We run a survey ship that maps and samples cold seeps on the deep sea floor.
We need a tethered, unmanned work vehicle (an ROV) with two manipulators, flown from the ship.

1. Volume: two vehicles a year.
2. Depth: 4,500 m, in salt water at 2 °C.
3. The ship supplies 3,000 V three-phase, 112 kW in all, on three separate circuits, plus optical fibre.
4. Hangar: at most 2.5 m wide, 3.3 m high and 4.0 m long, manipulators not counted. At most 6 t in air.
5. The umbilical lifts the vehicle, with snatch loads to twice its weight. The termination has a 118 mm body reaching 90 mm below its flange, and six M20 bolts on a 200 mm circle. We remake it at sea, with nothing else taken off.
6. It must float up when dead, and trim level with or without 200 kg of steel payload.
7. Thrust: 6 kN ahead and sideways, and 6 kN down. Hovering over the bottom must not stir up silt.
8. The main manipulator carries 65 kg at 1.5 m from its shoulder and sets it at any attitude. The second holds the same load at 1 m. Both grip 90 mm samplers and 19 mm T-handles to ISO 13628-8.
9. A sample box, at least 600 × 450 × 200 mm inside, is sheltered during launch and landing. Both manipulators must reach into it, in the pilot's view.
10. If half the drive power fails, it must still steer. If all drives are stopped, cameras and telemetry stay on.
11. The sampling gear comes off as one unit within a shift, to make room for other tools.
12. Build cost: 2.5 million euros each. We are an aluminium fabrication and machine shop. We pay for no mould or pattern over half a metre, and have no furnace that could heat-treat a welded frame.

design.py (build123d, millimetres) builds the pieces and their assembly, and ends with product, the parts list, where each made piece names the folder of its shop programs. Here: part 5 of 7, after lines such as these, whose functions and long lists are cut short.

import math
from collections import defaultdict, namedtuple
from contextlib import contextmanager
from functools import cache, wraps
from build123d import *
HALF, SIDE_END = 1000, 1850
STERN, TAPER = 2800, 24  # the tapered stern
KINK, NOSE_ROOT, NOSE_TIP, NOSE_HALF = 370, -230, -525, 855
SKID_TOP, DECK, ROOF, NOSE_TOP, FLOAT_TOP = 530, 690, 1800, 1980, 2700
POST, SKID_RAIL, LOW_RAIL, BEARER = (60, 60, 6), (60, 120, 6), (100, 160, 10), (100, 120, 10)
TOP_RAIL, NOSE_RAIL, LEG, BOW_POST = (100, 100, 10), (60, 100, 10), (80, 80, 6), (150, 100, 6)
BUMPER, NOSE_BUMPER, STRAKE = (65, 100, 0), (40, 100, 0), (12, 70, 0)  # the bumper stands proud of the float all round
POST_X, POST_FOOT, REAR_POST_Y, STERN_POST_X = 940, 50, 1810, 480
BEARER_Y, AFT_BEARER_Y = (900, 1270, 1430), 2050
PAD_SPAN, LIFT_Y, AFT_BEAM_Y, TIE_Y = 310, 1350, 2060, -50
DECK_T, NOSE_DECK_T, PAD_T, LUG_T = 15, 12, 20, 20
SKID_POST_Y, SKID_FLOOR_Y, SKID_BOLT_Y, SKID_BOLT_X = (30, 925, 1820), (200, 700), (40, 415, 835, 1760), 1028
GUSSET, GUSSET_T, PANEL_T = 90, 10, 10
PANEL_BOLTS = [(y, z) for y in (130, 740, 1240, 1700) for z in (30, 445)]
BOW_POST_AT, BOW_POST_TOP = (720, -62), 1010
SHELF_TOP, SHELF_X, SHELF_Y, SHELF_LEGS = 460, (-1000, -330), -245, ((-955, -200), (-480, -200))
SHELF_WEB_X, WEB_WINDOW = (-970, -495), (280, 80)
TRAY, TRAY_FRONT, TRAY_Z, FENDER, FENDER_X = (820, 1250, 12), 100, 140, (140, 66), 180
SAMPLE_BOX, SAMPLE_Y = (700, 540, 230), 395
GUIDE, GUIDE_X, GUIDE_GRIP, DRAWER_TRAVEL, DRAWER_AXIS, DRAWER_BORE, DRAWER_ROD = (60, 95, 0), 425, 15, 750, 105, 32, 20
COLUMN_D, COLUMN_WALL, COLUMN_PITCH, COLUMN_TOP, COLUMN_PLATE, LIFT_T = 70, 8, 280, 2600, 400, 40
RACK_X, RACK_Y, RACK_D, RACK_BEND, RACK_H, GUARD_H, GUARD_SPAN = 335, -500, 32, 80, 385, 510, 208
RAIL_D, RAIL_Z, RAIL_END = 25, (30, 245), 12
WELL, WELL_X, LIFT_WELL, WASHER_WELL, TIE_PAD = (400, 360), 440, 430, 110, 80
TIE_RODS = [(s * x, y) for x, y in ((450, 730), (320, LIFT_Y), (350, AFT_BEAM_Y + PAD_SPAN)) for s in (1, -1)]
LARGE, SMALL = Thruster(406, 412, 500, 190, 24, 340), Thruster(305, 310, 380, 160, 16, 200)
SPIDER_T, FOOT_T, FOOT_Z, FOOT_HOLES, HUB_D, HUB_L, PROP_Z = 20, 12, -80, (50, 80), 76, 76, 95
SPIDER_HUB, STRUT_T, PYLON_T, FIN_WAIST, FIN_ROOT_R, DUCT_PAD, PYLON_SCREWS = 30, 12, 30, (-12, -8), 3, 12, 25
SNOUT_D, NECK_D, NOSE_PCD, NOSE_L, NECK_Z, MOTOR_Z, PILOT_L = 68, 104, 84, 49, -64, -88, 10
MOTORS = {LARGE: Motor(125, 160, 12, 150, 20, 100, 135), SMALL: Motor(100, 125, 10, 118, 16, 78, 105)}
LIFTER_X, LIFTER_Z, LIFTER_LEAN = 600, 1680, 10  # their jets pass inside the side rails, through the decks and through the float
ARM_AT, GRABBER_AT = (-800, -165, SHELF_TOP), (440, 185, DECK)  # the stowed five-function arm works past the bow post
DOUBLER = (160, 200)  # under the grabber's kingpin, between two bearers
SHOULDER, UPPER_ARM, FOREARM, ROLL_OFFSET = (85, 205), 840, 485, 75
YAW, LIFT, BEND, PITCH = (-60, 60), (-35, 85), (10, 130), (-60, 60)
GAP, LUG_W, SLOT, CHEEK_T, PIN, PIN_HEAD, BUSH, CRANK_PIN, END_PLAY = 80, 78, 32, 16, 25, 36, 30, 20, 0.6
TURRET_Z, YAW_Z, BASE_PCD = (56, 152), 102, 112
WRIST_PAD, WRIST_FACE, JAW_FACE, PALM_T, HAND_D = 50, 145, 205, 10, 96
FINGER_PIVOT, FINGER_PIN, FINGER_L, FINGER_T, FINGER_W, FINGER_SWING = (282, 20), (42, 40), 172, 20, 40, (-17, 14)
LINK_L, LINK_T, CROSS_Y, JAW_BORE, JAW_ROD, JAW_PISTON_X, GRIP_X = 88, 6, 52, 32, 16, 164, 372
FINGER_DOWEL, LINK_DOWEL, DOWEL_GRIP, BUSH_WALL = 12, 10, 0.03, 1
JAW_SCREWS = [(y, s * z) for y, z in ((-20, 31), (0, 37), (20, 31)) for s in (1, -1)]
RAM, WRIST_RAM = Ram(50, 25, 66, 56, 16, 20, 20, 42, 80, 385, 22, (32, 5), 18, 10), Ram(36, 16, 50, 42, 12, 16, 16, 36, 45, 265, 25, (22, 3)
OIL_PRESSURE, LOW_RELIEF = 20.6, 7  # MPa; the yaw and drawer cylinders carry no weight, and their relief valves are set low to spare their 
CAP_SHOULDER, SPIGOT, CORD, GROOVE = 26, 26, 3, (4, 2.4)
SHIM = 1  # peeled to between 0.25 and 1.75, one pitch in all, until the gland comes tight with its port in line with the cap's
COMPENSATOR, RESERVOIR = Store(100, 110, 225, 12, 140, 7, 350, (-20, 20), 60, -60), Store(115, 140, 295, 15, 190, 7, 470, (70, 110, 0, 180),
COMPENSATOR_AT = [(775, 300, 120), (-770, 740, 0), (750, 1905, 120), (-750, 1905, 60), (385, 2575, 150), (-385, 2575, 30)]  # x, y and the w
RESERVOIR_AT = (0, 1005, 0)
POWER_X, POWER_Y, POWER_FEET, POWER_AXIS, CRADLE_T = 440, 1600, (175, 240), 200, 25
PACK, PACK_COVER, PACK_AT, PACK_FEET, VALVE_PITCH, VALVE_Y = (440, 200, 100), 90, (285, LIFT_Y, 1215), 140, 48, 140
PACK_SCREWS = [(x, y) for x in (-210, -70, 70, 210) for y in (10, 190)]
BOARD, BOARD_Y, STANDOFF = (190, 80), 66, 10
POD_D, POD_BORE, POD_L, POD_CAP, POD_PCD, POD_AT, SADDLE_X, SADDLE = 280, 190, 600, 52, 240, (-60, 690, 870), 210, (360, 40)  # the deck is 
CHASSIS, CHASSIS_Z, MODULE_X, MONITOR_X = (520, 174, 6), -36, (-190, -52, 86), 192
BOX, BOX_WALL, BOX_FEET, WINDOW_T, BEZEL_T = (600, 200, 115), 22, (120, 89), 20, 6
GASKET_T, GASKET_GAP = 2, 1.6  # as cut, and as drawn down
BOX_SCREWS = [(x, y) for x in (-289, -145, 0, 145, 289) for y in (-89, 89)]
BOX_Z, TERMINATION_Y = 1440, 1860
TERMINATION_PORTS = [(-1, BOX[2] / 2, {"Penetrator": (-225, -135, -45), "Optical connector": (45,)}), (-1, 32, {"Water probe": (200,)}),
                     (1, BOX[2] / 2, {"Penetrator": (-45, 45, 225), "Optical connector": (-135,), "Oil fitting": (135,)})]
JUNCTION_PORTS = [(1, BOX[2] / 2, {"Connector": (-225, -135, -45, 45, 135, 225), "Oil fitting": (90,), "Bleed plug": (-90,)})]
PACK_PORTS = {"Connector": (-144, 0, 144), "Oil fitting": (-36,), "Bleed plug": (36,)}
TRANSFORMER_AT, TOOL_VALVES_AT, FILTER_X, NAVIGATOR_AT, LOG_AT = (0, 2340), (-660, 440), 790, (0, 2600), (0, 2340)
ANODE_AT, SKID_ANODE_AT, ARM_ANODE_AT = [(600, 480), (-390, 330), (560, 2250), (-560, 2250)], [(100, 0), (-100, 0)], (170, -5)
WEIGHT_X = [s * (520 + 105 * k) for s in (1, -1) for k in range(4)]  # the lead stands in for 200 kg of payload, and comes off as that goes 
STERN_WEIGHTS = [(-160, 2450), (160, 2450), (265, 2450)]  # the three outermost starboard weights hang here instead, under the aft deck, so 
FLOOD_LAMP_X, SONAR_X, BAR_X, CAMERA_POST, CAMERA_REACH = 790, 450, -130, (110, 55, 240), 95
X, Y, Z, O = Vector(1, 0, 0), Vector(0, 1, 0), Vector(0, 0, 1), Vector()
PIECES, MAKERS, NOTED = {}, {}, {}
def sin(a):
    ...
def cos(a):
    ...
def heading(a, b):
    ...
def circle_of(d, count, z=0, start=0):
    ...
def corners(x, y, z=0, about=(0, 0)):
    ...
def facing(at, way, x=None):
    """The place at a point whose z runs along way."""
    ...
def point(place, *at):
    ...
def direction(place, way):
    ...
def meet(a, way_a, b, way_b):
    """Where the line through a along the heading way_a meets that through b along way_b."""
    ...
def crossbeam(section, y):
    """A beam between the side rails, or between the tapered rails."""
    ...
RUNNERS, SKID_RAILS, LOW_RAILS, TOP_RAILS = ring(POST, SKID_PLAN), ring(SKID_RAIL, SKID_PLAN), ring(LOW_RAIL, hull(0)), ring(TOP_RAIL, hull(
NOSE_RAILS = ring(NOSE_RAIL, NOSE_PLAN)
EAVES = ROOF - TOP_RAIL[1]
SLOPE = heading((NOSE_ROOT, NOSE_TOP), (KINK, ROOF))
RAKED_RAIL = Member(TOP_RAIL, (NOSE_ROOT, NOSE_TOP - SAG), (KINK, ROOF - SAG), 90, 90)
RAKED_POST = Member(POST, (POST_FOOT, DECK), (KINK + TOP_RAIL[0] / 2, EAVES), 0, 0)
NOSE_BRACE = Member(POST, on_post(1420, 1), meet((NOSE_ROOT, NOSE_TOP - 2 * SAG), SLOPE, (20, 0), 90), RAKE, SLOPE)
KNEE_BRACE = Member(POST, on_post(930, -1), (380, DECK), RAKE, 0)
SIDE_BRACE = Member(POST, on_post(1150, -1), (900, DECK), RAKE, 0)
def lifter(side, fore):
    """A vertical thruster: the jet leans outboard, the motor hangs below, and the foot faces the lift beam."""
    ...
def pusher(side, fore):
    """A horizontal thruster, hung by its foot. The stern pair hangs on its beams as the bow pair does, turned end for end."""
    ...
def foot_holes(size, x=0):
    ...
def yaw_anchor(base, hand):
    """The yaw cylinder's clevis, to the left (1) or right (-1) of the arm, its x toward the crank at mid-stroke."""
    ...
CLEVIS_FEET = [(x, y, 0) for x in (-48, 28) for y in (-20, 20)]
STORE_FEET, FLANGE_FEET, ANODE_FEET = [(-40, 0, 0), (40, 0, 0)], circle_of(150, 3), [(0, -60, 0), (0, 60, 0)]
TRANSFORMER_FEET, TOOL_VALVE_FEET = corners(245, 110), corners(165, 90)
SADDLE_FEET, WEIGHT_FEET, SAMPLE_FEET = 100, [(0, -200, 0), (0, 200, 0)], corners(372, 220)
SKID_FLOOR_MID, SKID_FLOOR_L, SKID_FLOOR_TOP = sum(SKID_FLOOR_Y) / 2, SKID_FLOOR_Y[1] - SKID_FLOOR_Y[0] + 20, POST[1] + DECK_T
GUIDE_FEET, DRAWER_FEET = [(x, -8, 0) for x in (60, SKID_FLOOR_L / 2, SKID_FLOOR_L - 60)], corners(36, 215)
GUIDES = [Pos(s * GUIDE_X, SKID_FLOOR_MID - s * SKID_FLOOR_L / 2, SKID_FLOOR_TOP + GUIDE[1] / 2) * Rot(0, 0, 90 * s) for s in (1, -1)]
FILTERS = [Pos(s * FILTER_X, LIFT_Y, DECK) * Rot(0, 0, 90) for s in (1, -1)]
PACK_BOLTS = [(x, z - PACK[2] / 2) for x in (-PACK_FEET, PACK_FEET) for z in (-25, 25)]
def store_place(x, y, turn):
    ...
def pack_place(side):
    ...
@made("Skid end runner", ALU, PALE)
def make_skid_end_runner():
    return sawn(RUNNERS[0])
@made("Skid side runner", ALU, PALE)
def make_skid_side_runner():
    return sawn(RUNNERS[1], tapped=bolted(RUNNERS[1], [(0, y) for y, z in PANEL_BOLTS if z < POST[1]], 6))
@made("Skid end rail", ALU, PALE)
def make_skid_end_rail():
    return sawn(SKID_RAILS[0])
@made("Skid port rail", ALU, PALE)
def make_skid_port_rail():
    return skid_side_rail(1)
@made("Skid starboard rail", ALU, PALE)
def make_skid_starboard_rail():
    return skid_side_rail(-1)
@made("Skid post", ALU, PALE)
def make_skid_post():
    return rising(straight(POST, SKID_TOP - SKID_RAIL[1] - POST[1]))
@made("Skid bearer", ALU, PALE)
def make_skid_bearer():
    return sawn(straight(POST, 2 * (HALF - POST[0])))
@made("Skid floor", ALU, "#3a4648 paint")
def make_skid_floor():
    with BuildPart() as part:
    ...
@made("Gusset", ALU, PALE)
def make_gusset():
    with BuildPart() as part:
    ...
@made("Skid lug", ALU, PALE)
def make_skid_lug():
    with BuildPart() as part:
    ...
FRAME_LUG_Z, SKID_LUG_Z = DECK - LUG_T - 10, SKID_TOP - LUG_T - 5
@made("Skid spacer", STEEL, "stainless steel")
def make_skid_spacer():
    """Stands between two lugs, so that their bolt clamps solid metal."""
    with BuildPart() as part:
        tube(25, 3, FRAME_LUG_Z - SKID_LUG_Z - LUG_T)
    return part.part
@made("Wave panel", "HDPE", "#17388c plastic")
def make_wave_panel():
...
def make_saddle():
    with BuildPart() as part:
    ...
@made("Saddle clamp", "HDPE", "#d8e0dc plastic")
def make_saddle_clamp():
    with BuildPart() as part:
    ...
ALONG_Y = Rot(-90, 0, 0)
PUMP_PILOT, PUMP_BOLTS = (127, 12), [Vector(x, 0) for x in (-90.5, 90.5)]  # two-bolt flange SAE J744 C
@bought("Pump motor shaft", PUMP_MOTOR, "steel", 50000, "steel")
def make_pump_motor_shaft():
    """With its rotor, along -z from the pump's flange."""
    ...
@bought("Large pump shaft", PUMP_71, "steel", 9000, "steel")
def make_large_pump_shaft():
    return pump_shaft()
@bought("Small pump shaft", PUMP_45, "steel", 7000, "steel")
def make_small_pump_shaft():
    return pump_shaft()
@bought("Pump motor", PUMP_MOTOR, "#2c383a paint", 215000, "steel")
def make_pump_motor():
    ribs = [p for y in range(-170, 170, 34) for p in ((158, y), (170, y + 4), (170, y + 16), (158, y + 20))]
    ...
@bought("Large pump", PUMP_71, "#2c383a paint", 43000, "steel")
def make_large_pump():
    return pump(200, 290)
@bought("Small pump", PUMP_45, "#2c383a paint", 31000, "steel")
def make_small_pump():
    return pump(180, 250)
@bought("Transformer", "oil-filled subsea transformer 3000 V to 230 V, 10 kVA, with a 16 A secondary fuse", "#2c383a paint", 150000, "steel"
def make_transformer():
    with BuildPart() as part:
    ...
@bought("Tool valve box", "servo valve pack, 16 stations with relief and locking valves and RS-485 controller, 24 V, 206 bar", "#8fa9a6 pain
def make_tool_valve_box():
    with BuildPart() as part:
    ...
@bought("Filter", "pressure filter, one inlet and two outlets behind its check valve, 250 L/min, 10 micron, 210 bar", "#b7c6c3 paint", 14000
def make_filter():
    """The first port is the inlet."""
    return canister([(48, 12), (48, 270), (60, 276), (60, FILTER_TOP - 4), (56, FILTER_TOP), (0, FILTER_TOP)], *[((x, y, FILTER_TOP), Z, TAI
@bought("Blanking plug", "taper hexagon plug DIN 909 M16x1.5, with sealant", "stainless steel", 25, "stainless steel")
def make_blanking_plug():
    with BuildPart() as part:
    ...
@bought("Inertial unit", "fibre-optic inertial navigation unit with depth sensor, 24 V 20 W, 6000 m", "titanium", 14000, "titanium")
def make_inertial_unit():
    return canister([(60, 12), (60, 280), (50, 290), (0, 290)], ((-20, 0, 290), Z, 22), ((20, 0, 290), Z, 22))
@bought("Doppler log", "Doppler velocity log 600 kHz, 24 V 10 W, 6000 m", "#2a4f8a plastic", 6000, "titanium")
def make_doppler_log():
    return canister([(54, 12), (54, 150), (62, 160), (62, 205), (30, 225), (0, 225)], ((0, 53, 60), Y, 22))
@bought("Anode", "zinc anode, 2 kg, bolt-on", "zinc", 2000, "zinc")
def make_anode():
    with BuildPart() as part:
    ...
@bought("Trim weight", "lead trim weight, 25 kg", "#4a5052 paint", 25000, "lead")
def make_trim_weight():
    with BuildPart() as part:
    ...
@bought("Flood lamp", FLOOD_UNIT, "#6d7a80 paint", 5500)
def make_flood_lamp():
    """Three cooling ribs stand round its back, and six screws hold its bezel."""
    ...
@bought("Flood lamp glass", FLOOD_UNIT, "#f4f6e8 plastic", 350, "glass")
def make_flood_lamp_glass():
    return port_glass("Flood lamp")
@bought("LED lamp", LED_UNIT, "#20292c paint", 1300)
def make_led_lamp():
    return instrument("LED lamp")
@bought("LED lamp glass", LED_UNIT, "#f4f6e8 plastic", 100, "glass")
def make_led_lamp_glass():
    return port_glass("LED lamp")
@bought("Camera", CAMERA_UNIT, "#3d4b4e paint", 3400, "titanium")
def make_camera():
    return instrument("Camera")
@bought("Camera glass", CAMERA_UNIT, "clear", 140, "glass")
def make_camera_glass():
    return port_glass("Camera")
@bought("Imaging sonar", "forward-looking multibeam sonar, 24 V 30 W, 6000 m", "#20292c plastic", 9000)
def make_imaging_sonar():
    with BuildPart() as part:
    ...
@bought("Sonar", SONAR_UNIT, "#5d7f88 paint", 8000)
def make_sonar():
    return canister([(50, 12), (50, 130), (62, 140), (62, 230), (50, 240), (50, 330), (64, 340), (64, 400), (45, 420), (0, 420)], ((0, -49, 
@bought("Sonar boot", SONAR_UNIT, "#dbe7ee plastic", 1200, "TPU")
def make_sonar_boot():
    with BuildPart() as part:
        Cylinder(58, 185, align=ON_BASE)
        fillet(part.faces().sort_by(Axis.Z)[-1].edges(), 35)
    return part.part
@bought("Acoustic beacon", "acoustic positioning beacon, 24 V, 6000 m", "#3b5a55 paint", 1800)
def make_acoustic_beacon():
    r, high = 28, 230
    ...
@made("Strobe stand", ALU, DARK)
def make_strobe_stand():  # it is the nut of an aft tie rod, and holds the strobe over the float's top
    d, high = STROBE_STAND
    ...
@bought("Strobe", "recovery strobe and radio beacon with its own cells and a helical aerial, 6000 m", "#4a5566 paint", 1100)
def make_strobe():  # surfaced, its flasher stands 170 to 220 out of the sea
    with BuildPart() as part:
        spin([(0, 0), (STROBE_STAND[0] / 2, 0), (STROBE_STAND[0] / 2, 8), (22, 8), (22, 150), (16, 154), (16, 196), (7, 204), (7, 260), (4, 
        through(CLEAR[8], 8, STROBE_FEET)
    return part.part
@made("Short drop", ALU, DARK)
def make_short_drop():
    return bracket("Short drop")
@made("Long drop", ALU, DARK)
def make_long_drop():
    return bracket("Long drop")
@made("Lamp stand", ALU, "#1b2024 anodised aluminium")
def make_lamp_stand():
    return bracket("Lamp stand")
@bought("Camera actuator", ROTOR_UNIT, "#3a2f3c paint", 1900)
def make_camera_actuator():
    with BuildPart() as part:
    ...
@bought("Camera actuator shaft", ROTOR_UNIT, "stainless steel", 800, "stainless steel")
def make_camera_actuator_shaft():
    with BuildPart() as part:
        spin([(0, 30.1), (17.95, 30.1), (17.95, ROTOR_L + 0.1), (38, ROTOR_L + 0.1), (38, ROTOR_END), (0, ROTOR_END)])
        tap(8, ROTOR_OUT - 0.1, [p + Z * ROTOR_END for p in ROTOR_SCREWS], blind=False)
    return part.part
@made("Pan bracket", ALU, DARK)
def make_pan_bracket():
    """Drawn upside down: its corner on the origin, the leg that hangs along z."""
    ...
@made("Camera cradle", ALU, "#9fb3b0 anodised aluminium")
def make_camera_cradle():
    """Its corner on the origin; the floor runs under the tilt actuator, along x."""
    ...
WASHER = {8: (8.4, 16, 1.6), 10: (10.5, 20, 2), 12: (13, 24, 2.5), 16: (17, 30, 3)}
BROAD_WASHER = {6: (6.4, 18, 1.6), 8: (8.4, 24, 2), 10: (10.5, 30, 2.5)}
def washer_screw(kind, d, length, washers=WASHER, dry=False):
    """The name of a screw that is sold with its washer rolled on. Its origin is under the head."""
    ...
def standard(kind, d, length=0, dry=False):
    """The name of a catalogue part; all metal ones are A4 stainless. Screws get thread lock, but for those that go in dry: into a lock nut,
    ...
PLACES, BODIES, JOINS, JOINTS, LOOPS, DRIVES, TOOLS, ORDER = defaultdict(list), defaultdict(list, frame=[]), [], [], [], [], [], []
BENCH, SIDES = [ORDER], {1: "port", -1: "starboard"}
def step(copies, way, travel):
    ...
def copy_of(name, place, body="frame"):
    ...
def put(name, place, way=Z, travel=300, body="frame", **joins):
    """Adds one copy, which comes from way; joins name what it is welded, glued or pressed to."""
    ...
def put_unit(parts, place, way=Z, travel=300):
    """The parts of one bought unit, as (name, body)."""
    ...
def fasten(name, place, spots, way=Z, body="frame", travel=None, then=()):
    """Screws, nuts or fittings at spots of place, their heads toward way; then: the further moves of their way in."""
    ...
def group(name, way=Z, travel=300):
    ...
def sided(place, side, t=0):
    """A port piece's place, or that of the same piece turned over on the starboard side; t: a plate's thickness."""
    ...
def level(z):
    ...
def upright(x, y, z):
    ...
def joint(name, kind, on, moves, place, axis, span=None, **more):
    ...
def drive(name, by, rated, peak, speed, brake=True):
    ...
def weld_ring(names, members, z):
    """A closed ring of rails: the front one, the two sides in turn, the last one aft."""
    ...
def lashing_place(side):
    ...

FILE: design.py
def weld_frame():
    """All seams are TIG fillet and butt welds."""
    low = weld_ring(("Front beam", "Lower side rail", "Lower taper rail", "Lower stern rail"), LOW_RAILS, DECK - LOW_RAIL[1] / 2)
    sides, tapers = [low[1, s] for s in SIDES], [low[2, s] for s in SIDES]
    under = level(DECK - DECK_T - BEARER[1] / 2)
    bearers = [put("Deck bearer", crossbeam(BEARER, y).place(under), weld=sides) for y in BEARER_Y]
    bearers.append(put("Aft deck bearer", crossbeam(BEARER, AFT_BEARER_Y).place(under), weld=tapers))
    beside_kingpin = [Pos(GRABBER_AT[0] + s * (DOUBLER[0] + SKID_RAIL[0]) / 2, LOW_RAIL[0], DECK - DECK_T - SKID_RAIL[1] / 2) * Rot(0, 0, 90) for s in SIDES]
    stays = [put("Grabber bearer", place, weld=[low[0, 1], bearers[0]]) for place in beside_kingpin]
    doubler = put("Grabber doubler", Pos(DOUBLER_AT), weld=[low[0, 1], *stays])
    fore = put("Fore deck", Pos(0, 0, DECK - DECK_T), weld=[low[0, 1], *sides, *bearers[:2], *stays, doubler])
    aft = put("Aft deck", Pos(0, 0, DECK - DECK_T), weld=[fore, *sides, low["aft"], *bearers[2:]])
    strake_z = DECK - STRAKE[1] / 2
    put("Front strake", Pos(-HALF, -STRAKE[0] / 2, strake_z), -Y, weld=low[0, 1])
    seat = Pos(CAMERA_POST[0], CAMERA_POST[1], DECK)
    put("Camera seat", seat * Pos(0, 0, CAMERA_POST[2]) * Rot(0, 0, 180), weld=put("Camera post", seat, weld=low[0, 1]))
    posts, raked = [], {}
    for s in SIDES:
        for (start, end), name in zip(strake_spans(), ("Short strake", "Short strake", "Long strake")):
            put(name, Pos(s * (HALF + STRAKE[0] / 2), (start + end - MAKERS[name]().bounding_box().size.X) / 2, strake_z) * Rot(0, 0, 90), X * s, weld=low[1, s])
        for y in SKID_BOLT_Y:
            put("Skid lug", sided(Pos(SKID_BOLT_X, y, FRAME_LUG_Z), s, LUG_T), X * s, weld=low[1, s])
        for k in (-1, 1):
            put("Cradle rail", Pos(s * POWER_X + k * POWER_FEET[0], POWER_Y - POWER_FEET[1] - 40, DECK + CRADLE_T / 2) * Rot(0, 0, 90), weld=aft)
        side = Plane.YZ.offset(s * POST_X)
        raked[s] = put("Raked post", RAKED_POST.place(side), weld=low[1, s])
        put("Knee brace", KNEE_BRACE.place(side), X * s, weld=[raked[s], low[1, s]])
        put("Side brace", SIDE_BRACE.place(side), X * s, weld=[raked[s], low[1, s]])
        posts += [put("Post", upright(s * POST_X, REAR_POST_Y, DECK), weld=low[1, s]), put("Post", upright(s * STERN_POST_X, STERN - LOW_RAIL[0] / 2, DECK), weld=low["aft"])]
    foot = put("Column foot", Pos(0, LIFT_Y, DECK), weld=[fore, aft])
    tubes = [put("Column tube", Pos(p + Vector(0, LIFT_Y, DECK + PAD_T)), weld=foot) for p in COLUMN_TUBES]
    put("Pack shelf", Pos(0, LIFT_Y, PACK_AT[2] - DECK_T), travel=1400, weld=tubes)
    collar = put("Column collar", Pos(0, LIFT_Y, EAVES - NOSE_DECK_T), travel=1000, weld=tubes)
    with group("upper frame", travel=1200):
        middle = ROOF - TOP_RAIL[1] / 2
        top = weld_ring(("Kink beam", "Upper side rail", "Upper taper rail", "Upper stern rail"), TOP_RAILS, middle)
        beams = {name: put(name, beam.place(level(middle)), weld=[top[1 + (beam.a[1] > SIDE_END), s] for s in SIDES]) for name, beam in ROOF_BEAMS.items()}
        for name, beam in ROOF_BEAMS.items():
            for x, y in TIE_RODS:
                if y == beam.a[1]:
                    put("Tie rod pad", Pos(x - TIE_PAD / 2, y, EAVES - GUSSET_T / 2), -Z, weld=beams[name])
        stern_pad = Pos(point(pusher(1, -1), LARGE.foot, 0, FOOT_Z).X, AFT_BEAM_Y + PAD_SPAN / 2, EAVES) * Rot(180, 0, 0)
        for s in SIDES:
            put("Thruster pad", sided(Pos(PAD_AT + Z * (EAVES - PAD_T)), s, PAD_T), -Z, weld=[top[0, s], beams["Bay beam"]])
            put("Thruster pad", sided(stern_pad, s, PAD_T), -Z, weld=[beams["Aft beam"], beams["Tail beam"]])
            for y in (LIFT_Y - TOP_RAIL[0] / 2 + PAD_T, LIFT_Y + TOP_RAIL[0] / 2):
                put("Thruster hanger", sided(facing((LIFTER_X, y, EAVES), -Y, X), s, PAD_T), -Z, weld=beams["Lift beam"])
            put("Lashing boss", lashing_place(s), X * s, weld=top[1, s])
            put("Box hanger", facing((s * BOX_FEET[0], BOX_BACK + DECK_T, BOX_Z), -Y, X), -Z, 500, weld=beams["Bay beam"])
        rakes = {s: put("Raked rail", RAKED_RAIL.place(Plane.YZ.offset(s * (HALF - TOP_RAIL[0] / 2))), -Y, weld=top[0, s]) for s in SIDES}
        tie = Pos(0, *meet((NOSE_ROOT, NOSE_TOP), SLOPE, (TIE_Y, 0), 90)) * Rot(SLOPE, 0, 0) * Pos(LOW_RAIL[0] - HALF, 0, -POST[1] / 2)
        put("Nose tie", tie, weld=list(rakes.values()))
        nose = level(NOSE_TOP - NOSE_RAIL[1] / 2)
        beam = put("Nose beam", NOSE_RAILS[2].place(nose), -Y, weld=list(rakes.values()))
        ends = [put("Nose corner rail", sided(NOSE_RAILS[1].place(nose), s), weld=beam) for s in SIDES]
        front = put("Nose front rail", NOSE_RAILS[0].place(nose), -Y, weld=ends)
        for s in SIDES:
            put("Nose stringer", nose.location * Pos(s * RACK_X, NOSE_TIP + NOSE_RAIL[0]) * Rot(0, 0, 90), weld=[front, beam])
        deck = put("Nose deck", Pos(0, 0, NOSE_TOP), weld=[front, beam])
    JOINS.append([collar, beams["Lift beam"], "weld"])
    for k, s in enumerate(SIDES):
        JOINS.extend([[raked[s], top[1, s], "weld"], [posts[2 * k], top[1, s], "weld"], [posts[2 * k + 1], top["aft"], "weld"]])
        put("Nose brace", NOSE_BRACE.place(Plane.YZ.offset(s * POST_X)), X * s, weld=[raked[s], rakes[s]])
    put("Lifting plate", Pos(0, LIFT_Y, COLUMN_TOP - LIFT_T), weld=tubes)
    with group("rack"):
        bow = put("Rack bow", RACK * Pos(-RACK_X, 0))
        rails = [put("Rack rail", RACK * Pos(RAIL_END - RACK_X, 0, z) * ALONG_X, X, 100, weld=bow) for z in RAIL_Z]
        hoop = put("Rack hoop", RACK * Pos(RACK_X, 0) * Rot(0, 0, 90), X, 100, weld=[bow, *rails])
        put("Beacon plate", BEACON_SEAT, weld=bow)
    JOINS.extend([[bow, deck, "weld"], [hoop, deck, "weld"]])


BOX_BACK = RAKED_POST.b[0] + PAD_SPAN - TOP_RAIL[0] / 2 - DECK_T
RACK = Pos(0, RACK_Y, NOSE_TOP + NOSE_DECK_T)
BEACON_SEAT = RACK * Pos(0, 0, RACK_H + RACK_D / 2)


def fit_weight(place):
    put("Trim weight", place, direction(place, Z), 600)
    fasten(standard("Bolt", 12, 60), place * Pos(0, 0, 48), WEIGHT_FEET)


def fit_anode(place):
    put("Anode", place, travel=100)
    fasten(standard("Bolt", 10, 25), place * Pos(0, 0, 12), ANODE_FEET)


def build_drawer(floor):
    """A cylinder under the tray runs the sample box out ahead of the bow, where both arms reach into it."""
    length, width, high = SAMPLE_BOX
    for guide in GUIDES:
        put("Drawer guide", guide, travel=500)
        on_broad_washers("Bolt", 10, 110, guide * Pos(0, 0, GUIDE[1] / 2), GUIDE_FEET, Z)
    collar = Pos(0, LUG_Y, DRAWER_AXIS) * ALONG_Y
    by = [copy_of("Drawer cylinder", floor), copy_of("Drawer cylinder rod", collar, "drawer")]
    step(by, Z, 500)
    fasten(standard("Bolt", 10, 25), floor * Pos(0, 0, 12), DRAWER_FEET)
    with group("drawer tray", -Y, 1400):
        tray = put("Drawer tray", Pos(0, 0, TRAY_Z), body="drawer")
        put("Tray lug", facing((0, LUG_Y, DRAWER_AXIS), -Y, X), -Z, 100, "drawer", weld=tray)
        for s in SIDES:
            put("Tray fender", facing((s * FENDER_X, TRAY_FRONT, TRAY_Z + TRAY[2] / 2), -Y, X), -Y, 100, "drawer", weld=tray)
    fasten(standard("Nut", 16), collar, [-Z * DECK_T], -Z, "drawer", 50)
    seat = Pos(0, SAMPLE_Y, TRAY_Z + TRAY[2])
    with group("sample box", travel=600):  # hot-gas welded
        base = put("Sample box floor", seat, body="drawer")
        walls = [put("Sample box side", seat * facing((0, k * (width / 2 - PANEL_T), PANEL_T + high / 2), Y * k, X), body="drawer", weld=base) for k in (1, -1)]
        for k in (1, -1):
            put("Sample box end", seat * facing((k * (length / 2 - PANEL_T), 0, PANEL_T + high / 2), X * k, Y * k), body="drawer", weld=[base, *walls])
    fasten(washer_screw("Bolt", 10, 25), seat * Pos(0, 0, PANEL_T + WASHER[10][2]), SAMPLE_FEET, body="drawer")
    joint("drawer", "slide", "frame", "drawer", collar, -Z, (0, DRAWER_TRAVEL))
    drive("drawer", by, *oil_force(DRAWER_BORE ** 2 - DRAWER_ROD ** 2, LOW_RELIEF), 100)


def build_skid():
    runners = weld_ring(("Skid end runner", "Skid side runner", "Skid end runner"), RUNNERS, POST[1] / 2)
    bearers = [put("Skid bearer", Pos(POST[0] - HALF, y, POST[1] / 2), weld=[runners[1, s] for s in SIDES]) for y in SKID_FLOOR_Y]
    floor = Pos(0, SKID_FLOOR_MID, POST[1])
    put("Skid floor", floor, weld=bearers)
    posts = {(s, y): put("Skid post", upright(s * (HALF - POST[0] / 2), y, POST[1]), weld=runners[1, s]) for s in SIDES for y in SKID_POST_Y}
    stays = [posts[-1, SKID_POST_Y[0]], put("Skid post", upright(SHELF_WEB_X[1], SKID_POST_Y[0], POST[1]), weld=runners[0, 1])]
    rails = weld_ring(("Skid end rail", {1: "Skid port rail", -1: "Skid starboard rail"}, "Skid end rail"), SKID_RAILS, SKID_TOP - SKID_RAIL[1] / 2)
    JOINS.extend([post, rails[1, s], "weld"] for (s, y), post in posts.items())
    JOINS.append([stays[1], rails[0, 1], "weld"])
    for s in SIDES:
        for y, post, end, way in ((GUSSET_T + 5, SKID_POST_Y[0], (0, s), -Y), (SIDE_END - 5, SKID_POST_Y[-1], "aft", Y)):
            corner = HALF - POST[0]
            put("Gusset", sided(facing((corner, y, POST[1]), -Y, Z), s, GUSSET_T), way, weld=[posts[s, post], runners[end]])
            put("Gusset", sided(facing((corner, y, SKID_TOP - SKID_RAIL[1]), -Y, -X), s, GUSSET_T), way, weld=[posts[s, post], rails[end]])
        for y in SKID_BOLT_Y:
            put("Skid lug", sided(Pos(SKID_BOLT_X, y, SKID_LUG_Z), s, LUG_T), X * s, weld=rails[1, s])
    shelf = put("Arm shelf", Pos(0, 0, SHELF_TOP - PAD_T), -Y, weld=rails[0, 1])
    legs, under = [put("Shelf leg", upright(x, y, 0), -Y, weld=shelf) for x, y in SHELF_LEGS], SHELF_TOP - PAD_T
    put("Shelf beam", Pos(SHELF_LEGS[0][0] + LEG[0] / 2, SHELF_LEGS[0][1], under - POST[1] / 2), -Y, weld=[shelf, *legs])
    for x, leg, stay, way in zip(SHELF_WEB_X, legs, stays, (-X, X)):
        web = facing((x - DECK_T / 2, (SHELF_LEGS[0][1] + LEG[0] / 2) / 2, under / 2), X, Y)
        put("Shelf web", web, way, 200, weld=[shelf, leg, stay, rails[0, 1], runners[0, 1]])
    pads = [put("Post pad", facing((BOW_POST_AT[0], 0, z), -Y, X), -Y, weld=rail) for z, rail in ((POST[1] / 2, runners[0, 1]), (SKID_TOP - SKID_RAIL[1] / 2, rails[0, 1]))]
    post = put("Bow post", upright(*BOW_POST_AT, 0), -Y, weld=pads)
    put("Post cap", Pos(BOW_POST_AT[0] + 10, BOW_POST_AT[1], BOW_POST_TOP), weld=post)
    floor *= Pos(0, 0, DECK_T)
    for x in WEIGHT_X[:-len(STERN_WEIGHTS)]:
        fit_weight(floor * Pos(x, 0))
    for at in SKID_ANODE_AT:
        fit_anode(floor * Pos(*at))
    build_drawer(floor)
    for s in SIDES:
        panel = sided(Plane.YZ.offset(HALF).location, s, PANEL_T)
        put("Wave panel", panel, X * s)
        on_broad_washers("Button screw", 6, 20, Location(), [(s * (HALF + PANEL_T), y, z) for y, z in PANEL_BOLTS], X * s)


def on_broad_washers(kind, m, length, place, spots, way):
    fasten(washer_screw(kind, m, length, BROAD_WASHER), place, [Vector(s) + way * BROAD_WASHER[m][2] for s in spots], way, travel=length + 40)


def build_store(kind, store, at, number, hoses, way=Z):
    base = store_place(*at)
    flange = base * Pos(0, 0, store.cap + SKIN)
    with group(f"{kind.lower()} {number}", way):
        put(f"{kind} cap", base)
        put(f"{kind} diaphragm", base * Pos(0, 0, store.cap))
        put(f"{kind} piston", flange)
        put(f"{kind} rod", flange * Pos(0, 0, SPRING_SEAT + stick_length(store)) * Rot(180, 0, 0))
        put(f"{kind} spring", flange * Pos(0, 0, SPRING_SEAT), travel=500)
        put(f"{kind} shell", flange, travel=500)
        on_broad_washers("Screw", 8, 20, flange, [Z * (SPRING_SEAT + stick_length(store))], Z)
        for k, angle in enumerate(store.ports):
            fasten("Oil fitting" if k < hoses else "Bleed plug", base, *store_port(store, angle))
        fasten("Relief valve", base, *store_port(store, store.valve))
        fasten("Level sensor", base, *store_port(store, store.sensor))
        fasten("Bleed plug", base, *store_bleed(store))
        fasten(washer_screw("Screw", 8, 35), flange, store_screws(store, STORE_FLANGE + WASHER[8][2]))
    fasten(standard("Screw", 10, 30), base * Pos(0, 0, -DECK_T), STORE_FEET, -Z)


def fill_ports(ports, place, y, z):
    for name, places in ports.items():
        fasten(name, place, [(x, y, z) for x in places], Y * math.copysign(1, y))


def build_valve_pack(side):
    place, (length, high, _) = pack_place(side), PACK
    out = direction(place, Z)
    with group(f"{SIDES[side]} valve pack", [Z * 5, out * 950]):
        put("Manifold", place)
        fasten("Pressure valve", place, [(x, VALVE_Y, 0) for x in VALVE_X])
        fasten("Hose fitting", place, [(x, high, OUTLET_Z) for x in VALVE_X], Y)
        for end in (-1, 1):
            for (y, z), lean in zip(GALLERIES, (0, 35)):
                put("Elbow fitting", place * facing((end * side * length / 2, y, z), X * (end * side), (0, cos(lean), -sin(lean))), Y * end, 60)
        fasten("Board pillar", place, BOARD_SPOTS)
        put("Valve board", place * Pos(0, BOARD_Y, STANDOFF), out, 100)
        fasten(standard("Screw", 3, 6), place * Pos(0, 0, STANDOFF + 1.6), BOARD_SPOTS)
        put("Pack gasket", place * Pos(0, 0, (GASKET_GAP - GASKET_T) / 2), out, 100)
        cover = place * Pos(0, 0, GASKET_GAP)
        put("Pack cover", cover, out, 120)
        fasten(standard("Screw", 8, 110), cover, [(x, y, PACK_COVER) for x, y in PACK_SCREWS])
        fill_ports(PACK_PORTS, cover, high, PACK_COVER / 2)
    fasten(standard("Screw", 10, 30), place, [(x, -DECK_T, z) for x, z in PACK_BOLTS], -Y)


JUNCTION_BOX, TERMINATION_BOX = facing((0, BOX_BACK, BOX_Z), -Y, X), facing((0, TERMINATION_Y, DECK), Z, Y)


def earth_point(place, at):
    """A screw of its own holds the earth wire's lug on a toothed washer."""
    fasten("Toothed washer M6", place, [at], travel=120)
    put("Earth lug", place * Pos(at + Z * EARTH_WASHER[2]), direction(place, Z), 120)
    fasten(standard("Screw", 6, 10, dry=True), place, [at + Z * (EARTH_WASHER[2] + EARTH_LUG[2])], travel=120)


def build_box(name, place, ports, covers, way):
    """covers: the lid, or the window and its bezel."""
    out, top = direction(place, Z), BOX[2] + GASKET_GAP
    with group(name, way):
        put(f"{name.capitalize()} body", place)
        put("Terminal strip", place * Pos(0, 0, 20), out, 120)
        fasten(standard("Screw", 6, 16), place, [(x, 0, 26) for x in STRIP_SCREWS], travel=120)
        earth_point(place, BOX_EARTH)
        put("Box gasket", place * Pos(0, 0, BOX[2] + (GASKET_GAP - GASKET_T) / 2), out, 60)
        for piece, z in zip(covers, (top, top + WINDOW_T)):
            put(piece, place * Pos(0, 0, z), out, 60)
        if len(covers) == 1:
            fasten(standard("Screw", 6, 35), place, [(x, y, top + WINDOW_T) for x, y in BOX_SCREWS])
            fasten("Bleed plug", place * Pos(0, 0, top), [LID_BLEED])
        else:
            fasten(standard("Screw", 6, 40, dry=True), place, [(x, y, top + WINDOW_T + BEZEL_T) for x, y in BOX_SCREWS])
        for wall, z, places in ports:
            fill_ports(places, place, wall * BOX[1] / 2, z)
    fasten(standard("Screw", 10, 30), place, corners(*BOX_FEET, -DECK_T), -Z)


POD = facing(POD_AT, X, Y)
POD_END = POD * facing((0, 0, POD_L / 2 + POD_CAP), -Z, -X)


def build_electronics():
    seal = standard("O-ring", 187, CORD)
    saddles = [facing((POD_AT[0] + x - SADDLE[1] / 2, *POD_AT[1:]), X, Y) for x in (-SADDLE_X, SADDLE_X)]
    for saddle in saddles:
        put("Saddle", saddle)
        fasten(standard("Screw", 10, 40, dry=True), saddle, [(x, -SADDLE_H - DECK_T, SADDLE[1] / 2) for x in (-SADDLE_FEET, SADDLE_FEET)], -Y)
    with group("electronics housing", [Z * 260, -Y * 1400]):
        put("Housing tube", POD)
        blind = POD * Pos(0, 0, -POD_L / 2 - POD_CAP)
        with group("blind cap", -X, 60):
            put("Housing blind cap", blind)
            for z in POD_RINGS:
                put(seal, blind * Pos(0, 0, z), X, 30)
        fasten(standard("Screw", 8, 70), blind, circle_of(POD_PCD, 6), -Z)
        with group("chassis", X, 650):
            put("Housing connector cap", POD_END)
            for z in POD_RINGS:
                put(seal, POD_END * Pos(0, 0, z), -X, 30)
            fasten("Vent valve", POD_END, [POD_VENT], -Z)
            fasten("Connector", POD_END, POD_PLUGS[:-1], -Z)
            fasten("Optical connector", POD_END, POD_PLUGS[-1:], -Z)
            earth_point(POD_END, POD_EARTH)
            corner = Pos(POD_AT[0] + POD_L / 2 - POD_SPIGOT, POD_AT[1], POD_AT[2] + CHASSIS_Z + CHASSIS[2]) * Rot(0, 0, 180)
            put("Chassis angle", corner, -X, 60)
            fasten(standard("Screw", 6, 16), corner, [(5, y * 1.5, 22) for y in CHASSIS_BOLTS], X)
            chassis = Pos(POD_AT[0] + POD_L / 2 - POD_SPIGOT - 16 - CHASSIS[0] / 2, POD_AT[1], POD_AT[2] + CHASSIS_Z)
            plate = put("Chassis", chassis, -X, 100)
            for at in LEAD_HOLES:
                put("Cable bush", chassis * Pos(*at, CHASSIS[2]), travel=20, press=plate)
            fasten(standard("Screw", 6, 12), corner, [(28, y, 5) for y in CHASSIS_BOLTS])
            for name, x in zip(("Multiplexer", "Computer", "Power supply", "Insulation monitor"), (*MODULE_X, MONITOR_X)):
                put(name, chassis * Pos(x, 0, CHASSIS[2]), travel=100)
                plastic = x == MONITOR_X  # thread lock would crack its polycarbonate case
                fasten(standard("Screw", 4, 10, dry=plastic), chassis * Pos(x, 0, CHASSIS[2] + 3), MONITOR_FEET if plastic else corners(60, 60)[::3])
            for name, x, feet in (("Instrument switch", SWITCH_X, SWITCH_FEET), ("Leak sensor", LEAK_X, LEAK_FEET)):
                put(name, chassis * under_chassis(x), -Z, 100)
                fasten(standard("Screw", 4, 10), chassis * under_chassis(x) * Pos(0, 0, 3), feet)
        fasten(standard("Screw", 8, 70), POD_END, circle_of(POD_PCD, 6), -Z)
    for saddle in saddles:
        put("Saddle clamp", saddle, travel=170)
        fasten(washer_screw("Bolt", 12, 130, dry=True), saddle, [(x, 100 + WASHER[12][2], SADDLE[1] / 2) for x in (-SADDLE_BOLT, SADDLE_BOLT)], Y)


def bolt_down(name, place, feet, way=Z, length=25):
    put(name, place, way)
    fasten(standard("Bolt", 10, length), place * Pos(0, 0, 12), feet)


def power_place(side):
    return Pos(side * POWER_X, POWER_Y, DECK + CRADLE_T)

def fit_machinery():
    for s, pump_name in ((1, "Large pump"), (-1, "Small pump")):
        motor = power_place(s)
        face = motor * facing((0, -330, POWER_AXIS), -Y, X)
        with group(f"{SIDES[s]} power unit", [Z * 5, X * s * 130, Z * 245, -Y * 250, X * s * 900]):
            rotor = f"{SIDES[s]} pump rotor"
            step([copy_of("Pump motor", motor), copy_of("Pump motor shaft", face, rotor)], Z, 300)
            with group(f"{SIDES[s]} pump", -Y, 100):
                put_unit([(pump_name, "frame"), (pump_name + " shaft", rotor)], face)
                put(standard("O-ring", PUMP_PILOT[0] - 5, CORD), face * Pos(0, 0, -PUMP_PILOT[1] / 2), Y, 70)
            joint(rotor, "hinge", "frame", rotor, face, Z)
            fasten(standard("Bolt", 16, 45), face * Pos(0, 0, 22), PUMP_BOLTS)
        fasten(standard("Bolt", 16, 45), motor, corners(*POWER_FEET, 22))
    build_store("Reservoir", RESERVOIR, RESERVOIR_AT, 1, 4)
    build_box("termination box", TERMINATION_BOX, TERMINATION_PORTS, ["Termination box lid"], [Z * 5, Y * 1500])
    bolt_down("Doppler log", Pos(*LOG_AT, DECK - DECK_T) * Rot(180, 0, 0), FLANGE_FEET, -Z)
    for at in STERN_WEIGHTS:
        fit_weight(Pos(*at, DECK - DECK_T) * Rot(180, 0, 0))
    bolt_down("Transformer", Pos(*TRANSFORMER_AT, DECK), TRANSFORMER_FEET, [Z * 5, Y * 900])
    bolt_down("Inertial unit", Pos(*NAVIGATOR_AT, DECK), FLANGE_FEET)
    build_electronics()
    bolt_down("Tool valve box", Pos(*TOOL_VALVES_AT, DECK), TOOL_VALVE_FEET)
    for s in SIDES:
        build_valve_pack(s)
    for place in FILTERS:
        bolt_down("Filter", place, FLANGE_FEET)
    for k, at in enumerate(COMPENSATOR_AT, 1):
        outward = Vector(math.copysign(400, at[0]), 400 if k < 5 else -100)  # the four aft ones slide in from the side
        build_store("Compensator", COMPENSATOR, at, k, *((2, Z) if k < 3 else (1, [Z * 20, outward])))
    for at in ANODE_AT:
        fit_anode(Pos(*at, DECK))
    build_box("junction box", JUNCTION_BOX, JUNCTION_PORTS, ["Box window", "Box bezel"], -Y)


def build_thruster(name, size, place, way):
    kind, rotor, motor = ("Large" if size is LARGE else "Small"), name + " rotor", MOTORS[size]
    out, foot = direction(place, Z), direction(place, X)

    def from_both_sides(screw, spots, toward):
        for side in (1, -1):
            fasten(screw, place, [at for at in spots if Vector(at).Y * side > 0], toward, then=[direction(place, Y) * (side * 150)])

    with group(name, way):
        put(f"{kind} spider", place)
        put(f"{kind} duct", place, out, 100)
        fasten(standard("Screw", 8, 40), place * Pos(0, 0, -SPIDER_T), duct_screws(size), -Z)
        with group(name + " nose", -out, 200):
            nose = put(f"{kind} thruster nose", place)
            fasten("Bonded seal M12", place, [SPEED_PORT + X * BONDED_SEAL[2]], -X)
            fasten("Speed sensor", place, [SPEED_PORT], -X)
            fasten("Bleed plug", place, [NOSE_BLEED], Y)
        fasten(standard("Screw", 8, 70), place * Pos(0, 0, SPIDER_HUB), NOSE_SCREWS, travel=200)
        with group(name + " motor", -out):
            case, shaft = put_unit([(f"{kind} motor", "frame"), (f"{kind} motor shaft", rotor)], place)
            put(standard("O-ring", motor.pilot - 5, CORD), place * Pos(0, 0, MOTOR_Z + 5.5), out, 270)
            put("Wheel key", place * Pos(WHEEL_KEY_SEAT, 0, SPEED_PORT.Z), foot, 20, rotor)
            put("Speed wheel", place * Pos(0, 0, WHEEL_Z), out, 250, rotor)
            put("Wheel circlip", place * Pos(0, 0, WHEEL_CLIP_Z) * Rot(0, 0, 180), out, 250, rotor)
            inner, _ = put_unit([("Bearing inner ring", rotor), ("Bearing outer ring", "frame")], place * Pos(0, 0, BEARING_Z), out, 200)
            JOINS.append([inner, shaft, "glue"])  # oil-proof anaerobic retaining compound keeps the lightly loaded ring from creeping; shoulder and circlip locate it
            put("Shaft circlip", place * Pos(0, 0, BEARING_Z + BEARING[2]), out, 200, rotor)
        from_both_sides(standard("Screw", motor.screw, 40 if size is LARGE else 35), motor_screws(size, MOTOR_Z - motor.t), -Z)
        put("Shaft seal", place * Pos(0, 0, SEAL_SEAT), out, 200, press=nose)
        put("Hub collar", place * Pos(0, 0, HUB_Z) * Rot(180, 0, 0), out, 200, rotor)
        put("Propeller key", place * Pos(PROP_SEAT / 2 - 4, 0, PROP_Z), foot, 20, rotor)
        put(f"{kind} propeller", place * Pos(0, 0, PROP_Z), out, 200, rotor)
        put("Hub washer", place * Pos(0, 0, HUB_Z + HUB_L), out, 80, rotor)
        put(standard("Nut", 16), place * Pos(0, 0, HUB_Z + HUB_L + 8), out, 80, rotor)
    from_both_sides(standard("Screw", 12, 30), foot_holes(size, -FOOT_T), -X)
    joint(name, "hinge", "frame", rotor, place, Z)
    drive(name, [case, shaft], *((165, 184, 6300) if size is LARGE else (68, 75, 8400)), False)


PUSHERS = {f"{SIDES[s]} {end} thruster": pusher(s, fore) for s in SIDES for end, fore in (("bow", 1), ("stern", -1))}
LIFTERS = {f"{SIDES[s]} {end} vertical thruster": lifter(s, fore) for s in SIDES for end, fore in (("fore", 1), ("aft", -1))}
CRANKS = {}


def oil_force(diameter_squared, pressure):
    """Rated and peak force of a piston; the seals take 8%."""
    return [round(share * pressure * math.pi / 4 * diameter_squared, -2) for share in (0.92, 1)]


def fit_rod_rings(shaft, place, middles, way, body):
    for name, z in zip((sliding_seal("Rod", shaft), guide_ring("Rod", shaft)), middles):
        put(name, place * Pos(0, 0, z), way, 70, body)


def fit_piston_rings(bore, piston, back, body):
    for name, z in zip((sliding_seal("Piston", bore), guide_ring("Piston", bore)), piston_rings(bore, piston)):
        put(name, back * Pos(0, 0, z), direction(back, Z if "guide" in name else -Z), 30, body)


def build_ram(name, ram, anchor, crank, across, on, moves, way):
    """A cylinder from the barrel's pin on one body to the crank pin on another. It is the joint's drive; its locking valve is the brake."""
    kind = "Cylinder" if ram is RAM else "Wrist cylinder"
    out = (crank - anchor).normalized()
    place = facing(anchor, out, across.cross(out))
    barrel, piston, length = name + " barrel", name + " rod", (crank - anchor).length
    back, mouth = length - ram.neck - rod_length(ram), CAP_SHOULDER + tube_length(ram) + SHIM
    gland, seal = place * Pos(0, 0, mouth) * Rot(180, 0, 0), standard("O-ring", ram.bore - 5, CORD)
    with group(name + " cylinder", way, 200):
        head = put(f"{kind} gland", gland, body=barrel)
        put(f"{kind} wiper", gland * Pos(0, 0, -ram.head), out, 30, barrel, press=head)
        put(f"{kind} shim", gland, -out, 40, barrel)
        put(seal, gland * Pos(0, 0, SEAL_Z), -out, 20, barrel)
        fit_rod_rings(ram.rod, gland, GLAND_RINGS, -out, barrel)
        with group(name + " rod", -out, 300):
            shaft = put(f"{kind} rod", place * Pos(0, 0, back), body=piston)
            fit_piston_rings(ram.bore, ram.piston, place * Pos(0, 0, back), piston)
        put(f"{kind} eye", place * Pos(0, 0, length), out, 40, piston)
        shell = put(f"{kind} tube", place * Pos(0, 0, CAP_SHOULDER), -out, 250, barrel)
        with group(name + " cap", -out, 200):
            cap = put(f"{kind} cap", place, body=barrel)
            put("Barrel bush", place * ALONG_Y, across, 100, barrel, press=cap)
            put(seal, place * Pos(0, 0, CAP_SHOULDER + SEAL_Z), out, 20, barrel)
            put(standard("O-ring", *PROBE_RING), place * Pos(0, 0, PROBE_SEAT + 0.375 * PROBE_RING[1]), out, 30, barrel)
            put(f"{kind} probe", place * Pos(0, 0, PROBE_SEAT), out, 30, barrel)
        fasten("Port fitting" if ram is RAM else "Wrist port fitting", place, [(-ram.outside / 2, 0, z) for z in (PORT_Z, mouth + ram.head / 2)], -X, barrel)
        spot = place * facing(LEAD_WAY * (ram.outside / 2 - SPOT_FACE[1]) + Z * LEAD_Z, LEAD_WAY, Z.cross(LEAD_WAY))
        put(standard("O-ring", *PLUG_RING), spot * Pos(0, 0, 0.375 * PLUG_RING[1]), direction(spot, Z), 30, barrel)
        put("Probe connector", spot, direction(spot, Z), 30, barrel)
    joint(name + " swing", "hinge", on, barrel, place, Y, (-35, 35))  # the crank sets how far it swings, which is less
    joint(name + " stroke", "slide", barrel, piston, place * Pos(0, 0, back), Z, [ram_length(ram, ram.angle + a) - length for a in (0, 120)])
    area = ram.bore ** 2 - ram.rod ** 2 * (not name.endswith("shoulder"))  # the shoulder lifts on its full bore; the others are rated on the rod's side
    drive(name + " stroke", [shell, shaft], *oil_force(area, LOW_RELIEF if name.endswith("yaw") else OIL_PRESSURE), 35)
    CRANKS[name] = (ram, length)
    LOOPS.append({"between": [piston, moves], "at": tuple(crank), "axis": tuple(across)})


def strokes(turns):
    """The cylinders' travels that turn their joints by these angles from the pose as drawn; + lengthens the cylinder."""
    travels = {}
    for name, turn in turns.items():
        ram, length = CRANKS[name]
        now = math.degrees(math.acos((ram.reach ** 2 + ram.crank ** 2 - length ** 2) / (2 * ram.reach * ram.crank)))
        travels[name + " stroke"] = round(ram_length(ram, now + turn) - length, 1)
    return travels


def pin_through(link, x, body):
    out = direction(link, -Y)
    put("Pivot pin", link * Pos(x, -PIN_L / 2) * ALONG_Y, [out * 120, direction(link, Z) * 130] if out.Y > 0.9 else out, 400 if out.Z > 0.9 else 140, body)


def cap_pin(link, x, body):
    end = link * Pos(x, PIN_L / 2) * ALONG_Y
    put("Pin cap", end, direction(link, Y), 30, body)
    fasten(standard("Button screw", 8, 20), end, [Z * 4], body=body)


def bush_lugs(link, pivot, lug, body):
    for s in (1, -1):
        put("Pivot bush", link * facing((pivot[0], s * LUG_W / 2, pivot[1]), -Y * s), direction(link, Y * s), 40, body, press=lug)


def crank_pin(link, crank, lug, body):
    # Every dowel of the arms is pressed in and then staked at both mouths; only the press is listed
    put(standard("Dowel", CRANK_PIN, 75), link * Pos(crank.X, -37.5, crank.Y) * ALONG_Y, direction(link, Y), 100, body, press=lug)


def screw_cheek(link, side, screws, body):
    fasten(standard("Screw", 8, 25), link, [(x, side * (GAP / 2 + CHEEK_T - 8.5), z) for x, z in screws], Y * side, body)


def build_hand(arm, hand, on, bolts):
    """The wrist motor and the jaw. bolts puts in the screws that hold the motor."""
    body, piston, ahead, up = arm + " hand", arm + " jaw piston", direction(hand, X), direction(hand, Z)
    motor = put_unit([("Wrist motor", on), ("Wrist motor shaft", body)], hand, ahead, 100)
    bolts()
    joint(arm + " wrist roll", "hinge", on, body, hand * Pos(WRIST_FACE, 0), X)
    drive(arm + " wrist roll", motor, 260, 290, 190)
    barrel, cross = hand * Pos(WRIST_FACE, 0) * ALONG_X, crosshead_x(0)
    put(standard("O-ring", JAW_BORE - 5, CORD), barrel * Pos(0, 0, SPIGOT_RING), ahead, 20, body)
    with group(arm + " jaw", ahead, 100):
        shell = put("Jaw cylinder", barrel, body=body)
        fasten("Jaw plug", barrel, [JAW_PLUG - Y * 0.3], Y, body)
        fit_rod_rings(JAW_ROD, barrel, JAW_RINGS, -ahead, body)
        put("Wrist cylinder wiper", barrel * Pos(0, 0, JAW_L + JAW_BOSS[1] - WRIST_RAM.wiper[1]), ahead, 20, body, press=shell)
        put(standard("Dowel", JAW_DOWEL, 80), barrel * Pos(JAW_DOWEL_AT - Z * 11), ahead, 100, body, press=shell)
        put("Palm", hand, ahead, 50, body)
        with group(arm + " crosshead", ahead, 100):
            yoke = put("Crosshead", hand * Pos(cross, 0), body=piston)
            for s in (1, -1):
                put("Link bush", hand * Pos(cross, s * CROSS_Y), up, 40, piston, press=yoke)
        with group(arm + " jaw piston", -ahead, 100):
            shaft = put("Jaw piston", hand * Pos(JAW_PISTON_X, 0) * ALONG_X, body=piston)
            fit_piston_rings(JAW_BORE, JAW_PISTON, hand * Pos(JAW_PISTON_X, 0) * ALONG_X, piston)
        put(standard("O-ring", *FEED_RING), barrel * Pos(JAW_FEED + Z * (0.4 * FEED_RING[1])), -ahead, 20, body)
    palm, fingers = f"Palm-{len(PLACES['Palm'])}", []
    fasten(standard("Screw", 10, 85), hand, [(JAW_FACE + PALM_T, y, z) for y, z in JAW_SCREWS], X, body, 160)
    for s, which in ((1, "left"), (-1, "right")):
        half, finger, links = hand * Rot(90 - 90 * s, 0, 0), f"{arm} {which} finger", f"{arm} {which} links"
        pivot, pin = half * Pos(*FINGER_PIVOT), Vector(*FINGER_PIVOT) + Vector(*FINGER_PIN)
        with group(finger, [direction(half, Y) * 50, up * 100]):
            fingers.append(put("Finger", pivot, body=finger))
            put("Finger bush", pivot, up, 50, finger, press=fingers[-1])
            put("Link bush", pivot * Pos(*FINGER_PIN), up, 50, finger, press=fingers[-1])
        put(standard("Dowel", FINGER_DOWEL, 45), pivot * Pos(0, 0, -22.5), up, 60, body, press=palm)
        link = half * Pos(cross, CROSS_Y) * Rot(0, 0, heading((cross, CROSS_Y), tuple(pin)))
        pair = [put("Finger link", link * Pos(0, 0, z), direction(half, Z * z), 30, links) for z in (FINGER_T / 2 + 0.2, -FINGER_T / 2 - 0.2 - LINK_T)]
        for x in (0, LINK_L):
            put(standard("Dowel", LINK_DOWEL, 35), link * Pos(x, 0, -17.5), up, 50, links, press=pair)
        joint(finger, "hinge", body, finger, pivot, Z, (FINGER_SWING[0] - 0.5, FINGER_SWING[1] + 2))
        joint(links, "hinge", piston, links, link, Z, (-16, 8))  # the finger sets how far they swing, which is less
        LOOPS.append({"between": [links, finger], "at": tuple(point(half, pin)), "axis": tuple(up)})
    joint(arm + " jaw", "slide", body, piston, hand * Pos(JAW_PISTON_X, 0), X, [crosshead_x(a) - cross for a in FINGER_SWING[::-1]])
    drive(arm + " jaw", [shell, shaft], *oil_force(JAW_BORE ** 2, OIL_PRESSURE), 10)
    TOOLS.append({"on": palm, "at": tuple(point(hand, GRIP_X, 0, 0)), "payload_kg": 65})
    return fingers


def build_turret(arm, base, pose, hand_side, seat_t, screw_length):
    """The yaw joint with its cylinder; gives the turret's place and its copy."""
    turret_body, turret, anchor = f"{arm} turret", base * Rot(0, 0, pose["yaw"]), yaw_anchor(base, hand_side)
    put("Kingpin", base)
    fasten(standard("Screw", 10, screw_length), base, circle_of(BASE_PCD, 6, 18), travel=200)
    with group(arm + " turret", travel=170):
        lug = put("Turret", turret, body=turret_body)
        put("Kingpin foot bush", turret * Pos(0, 0, TURRET_Z[0]), -Z, 40, turret_body, press=lug)
        put("Kingpin bush", turret * Pos(0, 0, TURRET_Z[1]) * Rot(180, 0, 0), Z, 40, turret_body, press=lug)
        bush_lugs(turret, SHOULDER, lug, turret_body)
    top = base * Pos(0, 0, TURRET_Z[1] + KING_FLANGE + 0.2)
    put("Kingpin cap", top, travel=100)
    fasten(standard("Screw", 12, 30), top, [Z * 8])
    crank, stowed, behind = point(turret, -RAM.crank, 0, YAW_Z), pose["yaw"] != 0, direction(anchor, -X)
    if stowed:
        put("Yaw clevis", anchor, travel=400)
    yaw_way = [direction(anchor, -Y * hand_side) * 90, Z * 180] if stowed else [behind * 75, Z * 400]
    build_ram(arm + " yaw", RAM, point(anchor, 0, 0, YAW_Z), crank, Z * hand_side, "frame", turret_body, yaw_way)
    if not stowed:
        put("Yaw clevis", anchor, [behind * 70, Z * 400])
    fasten(standard("Screw", 10, seat_t + 20), anchor * Pos(0, 0, -seat_t), CLEVIS_FEET, -Z)
    put(standard("Dowel", CRANK_PIN, 90), Pos(crank - Z * 43), travel=120, body=turret_body, press=lug)
    pin = anchor * Pos(0, 0, YAW_Z) * Rot(-90, 0, 0)
    pin_through(pin, 0, "frame")
    cap_pin(pin, 0, "frame")
    joint(arm + " yaw", "hinge", "frame", turret_body, base * Pos(0, 0, YAW_Z), Z, [a - pose["yaw"] for a in YAW])
    return turret, lug
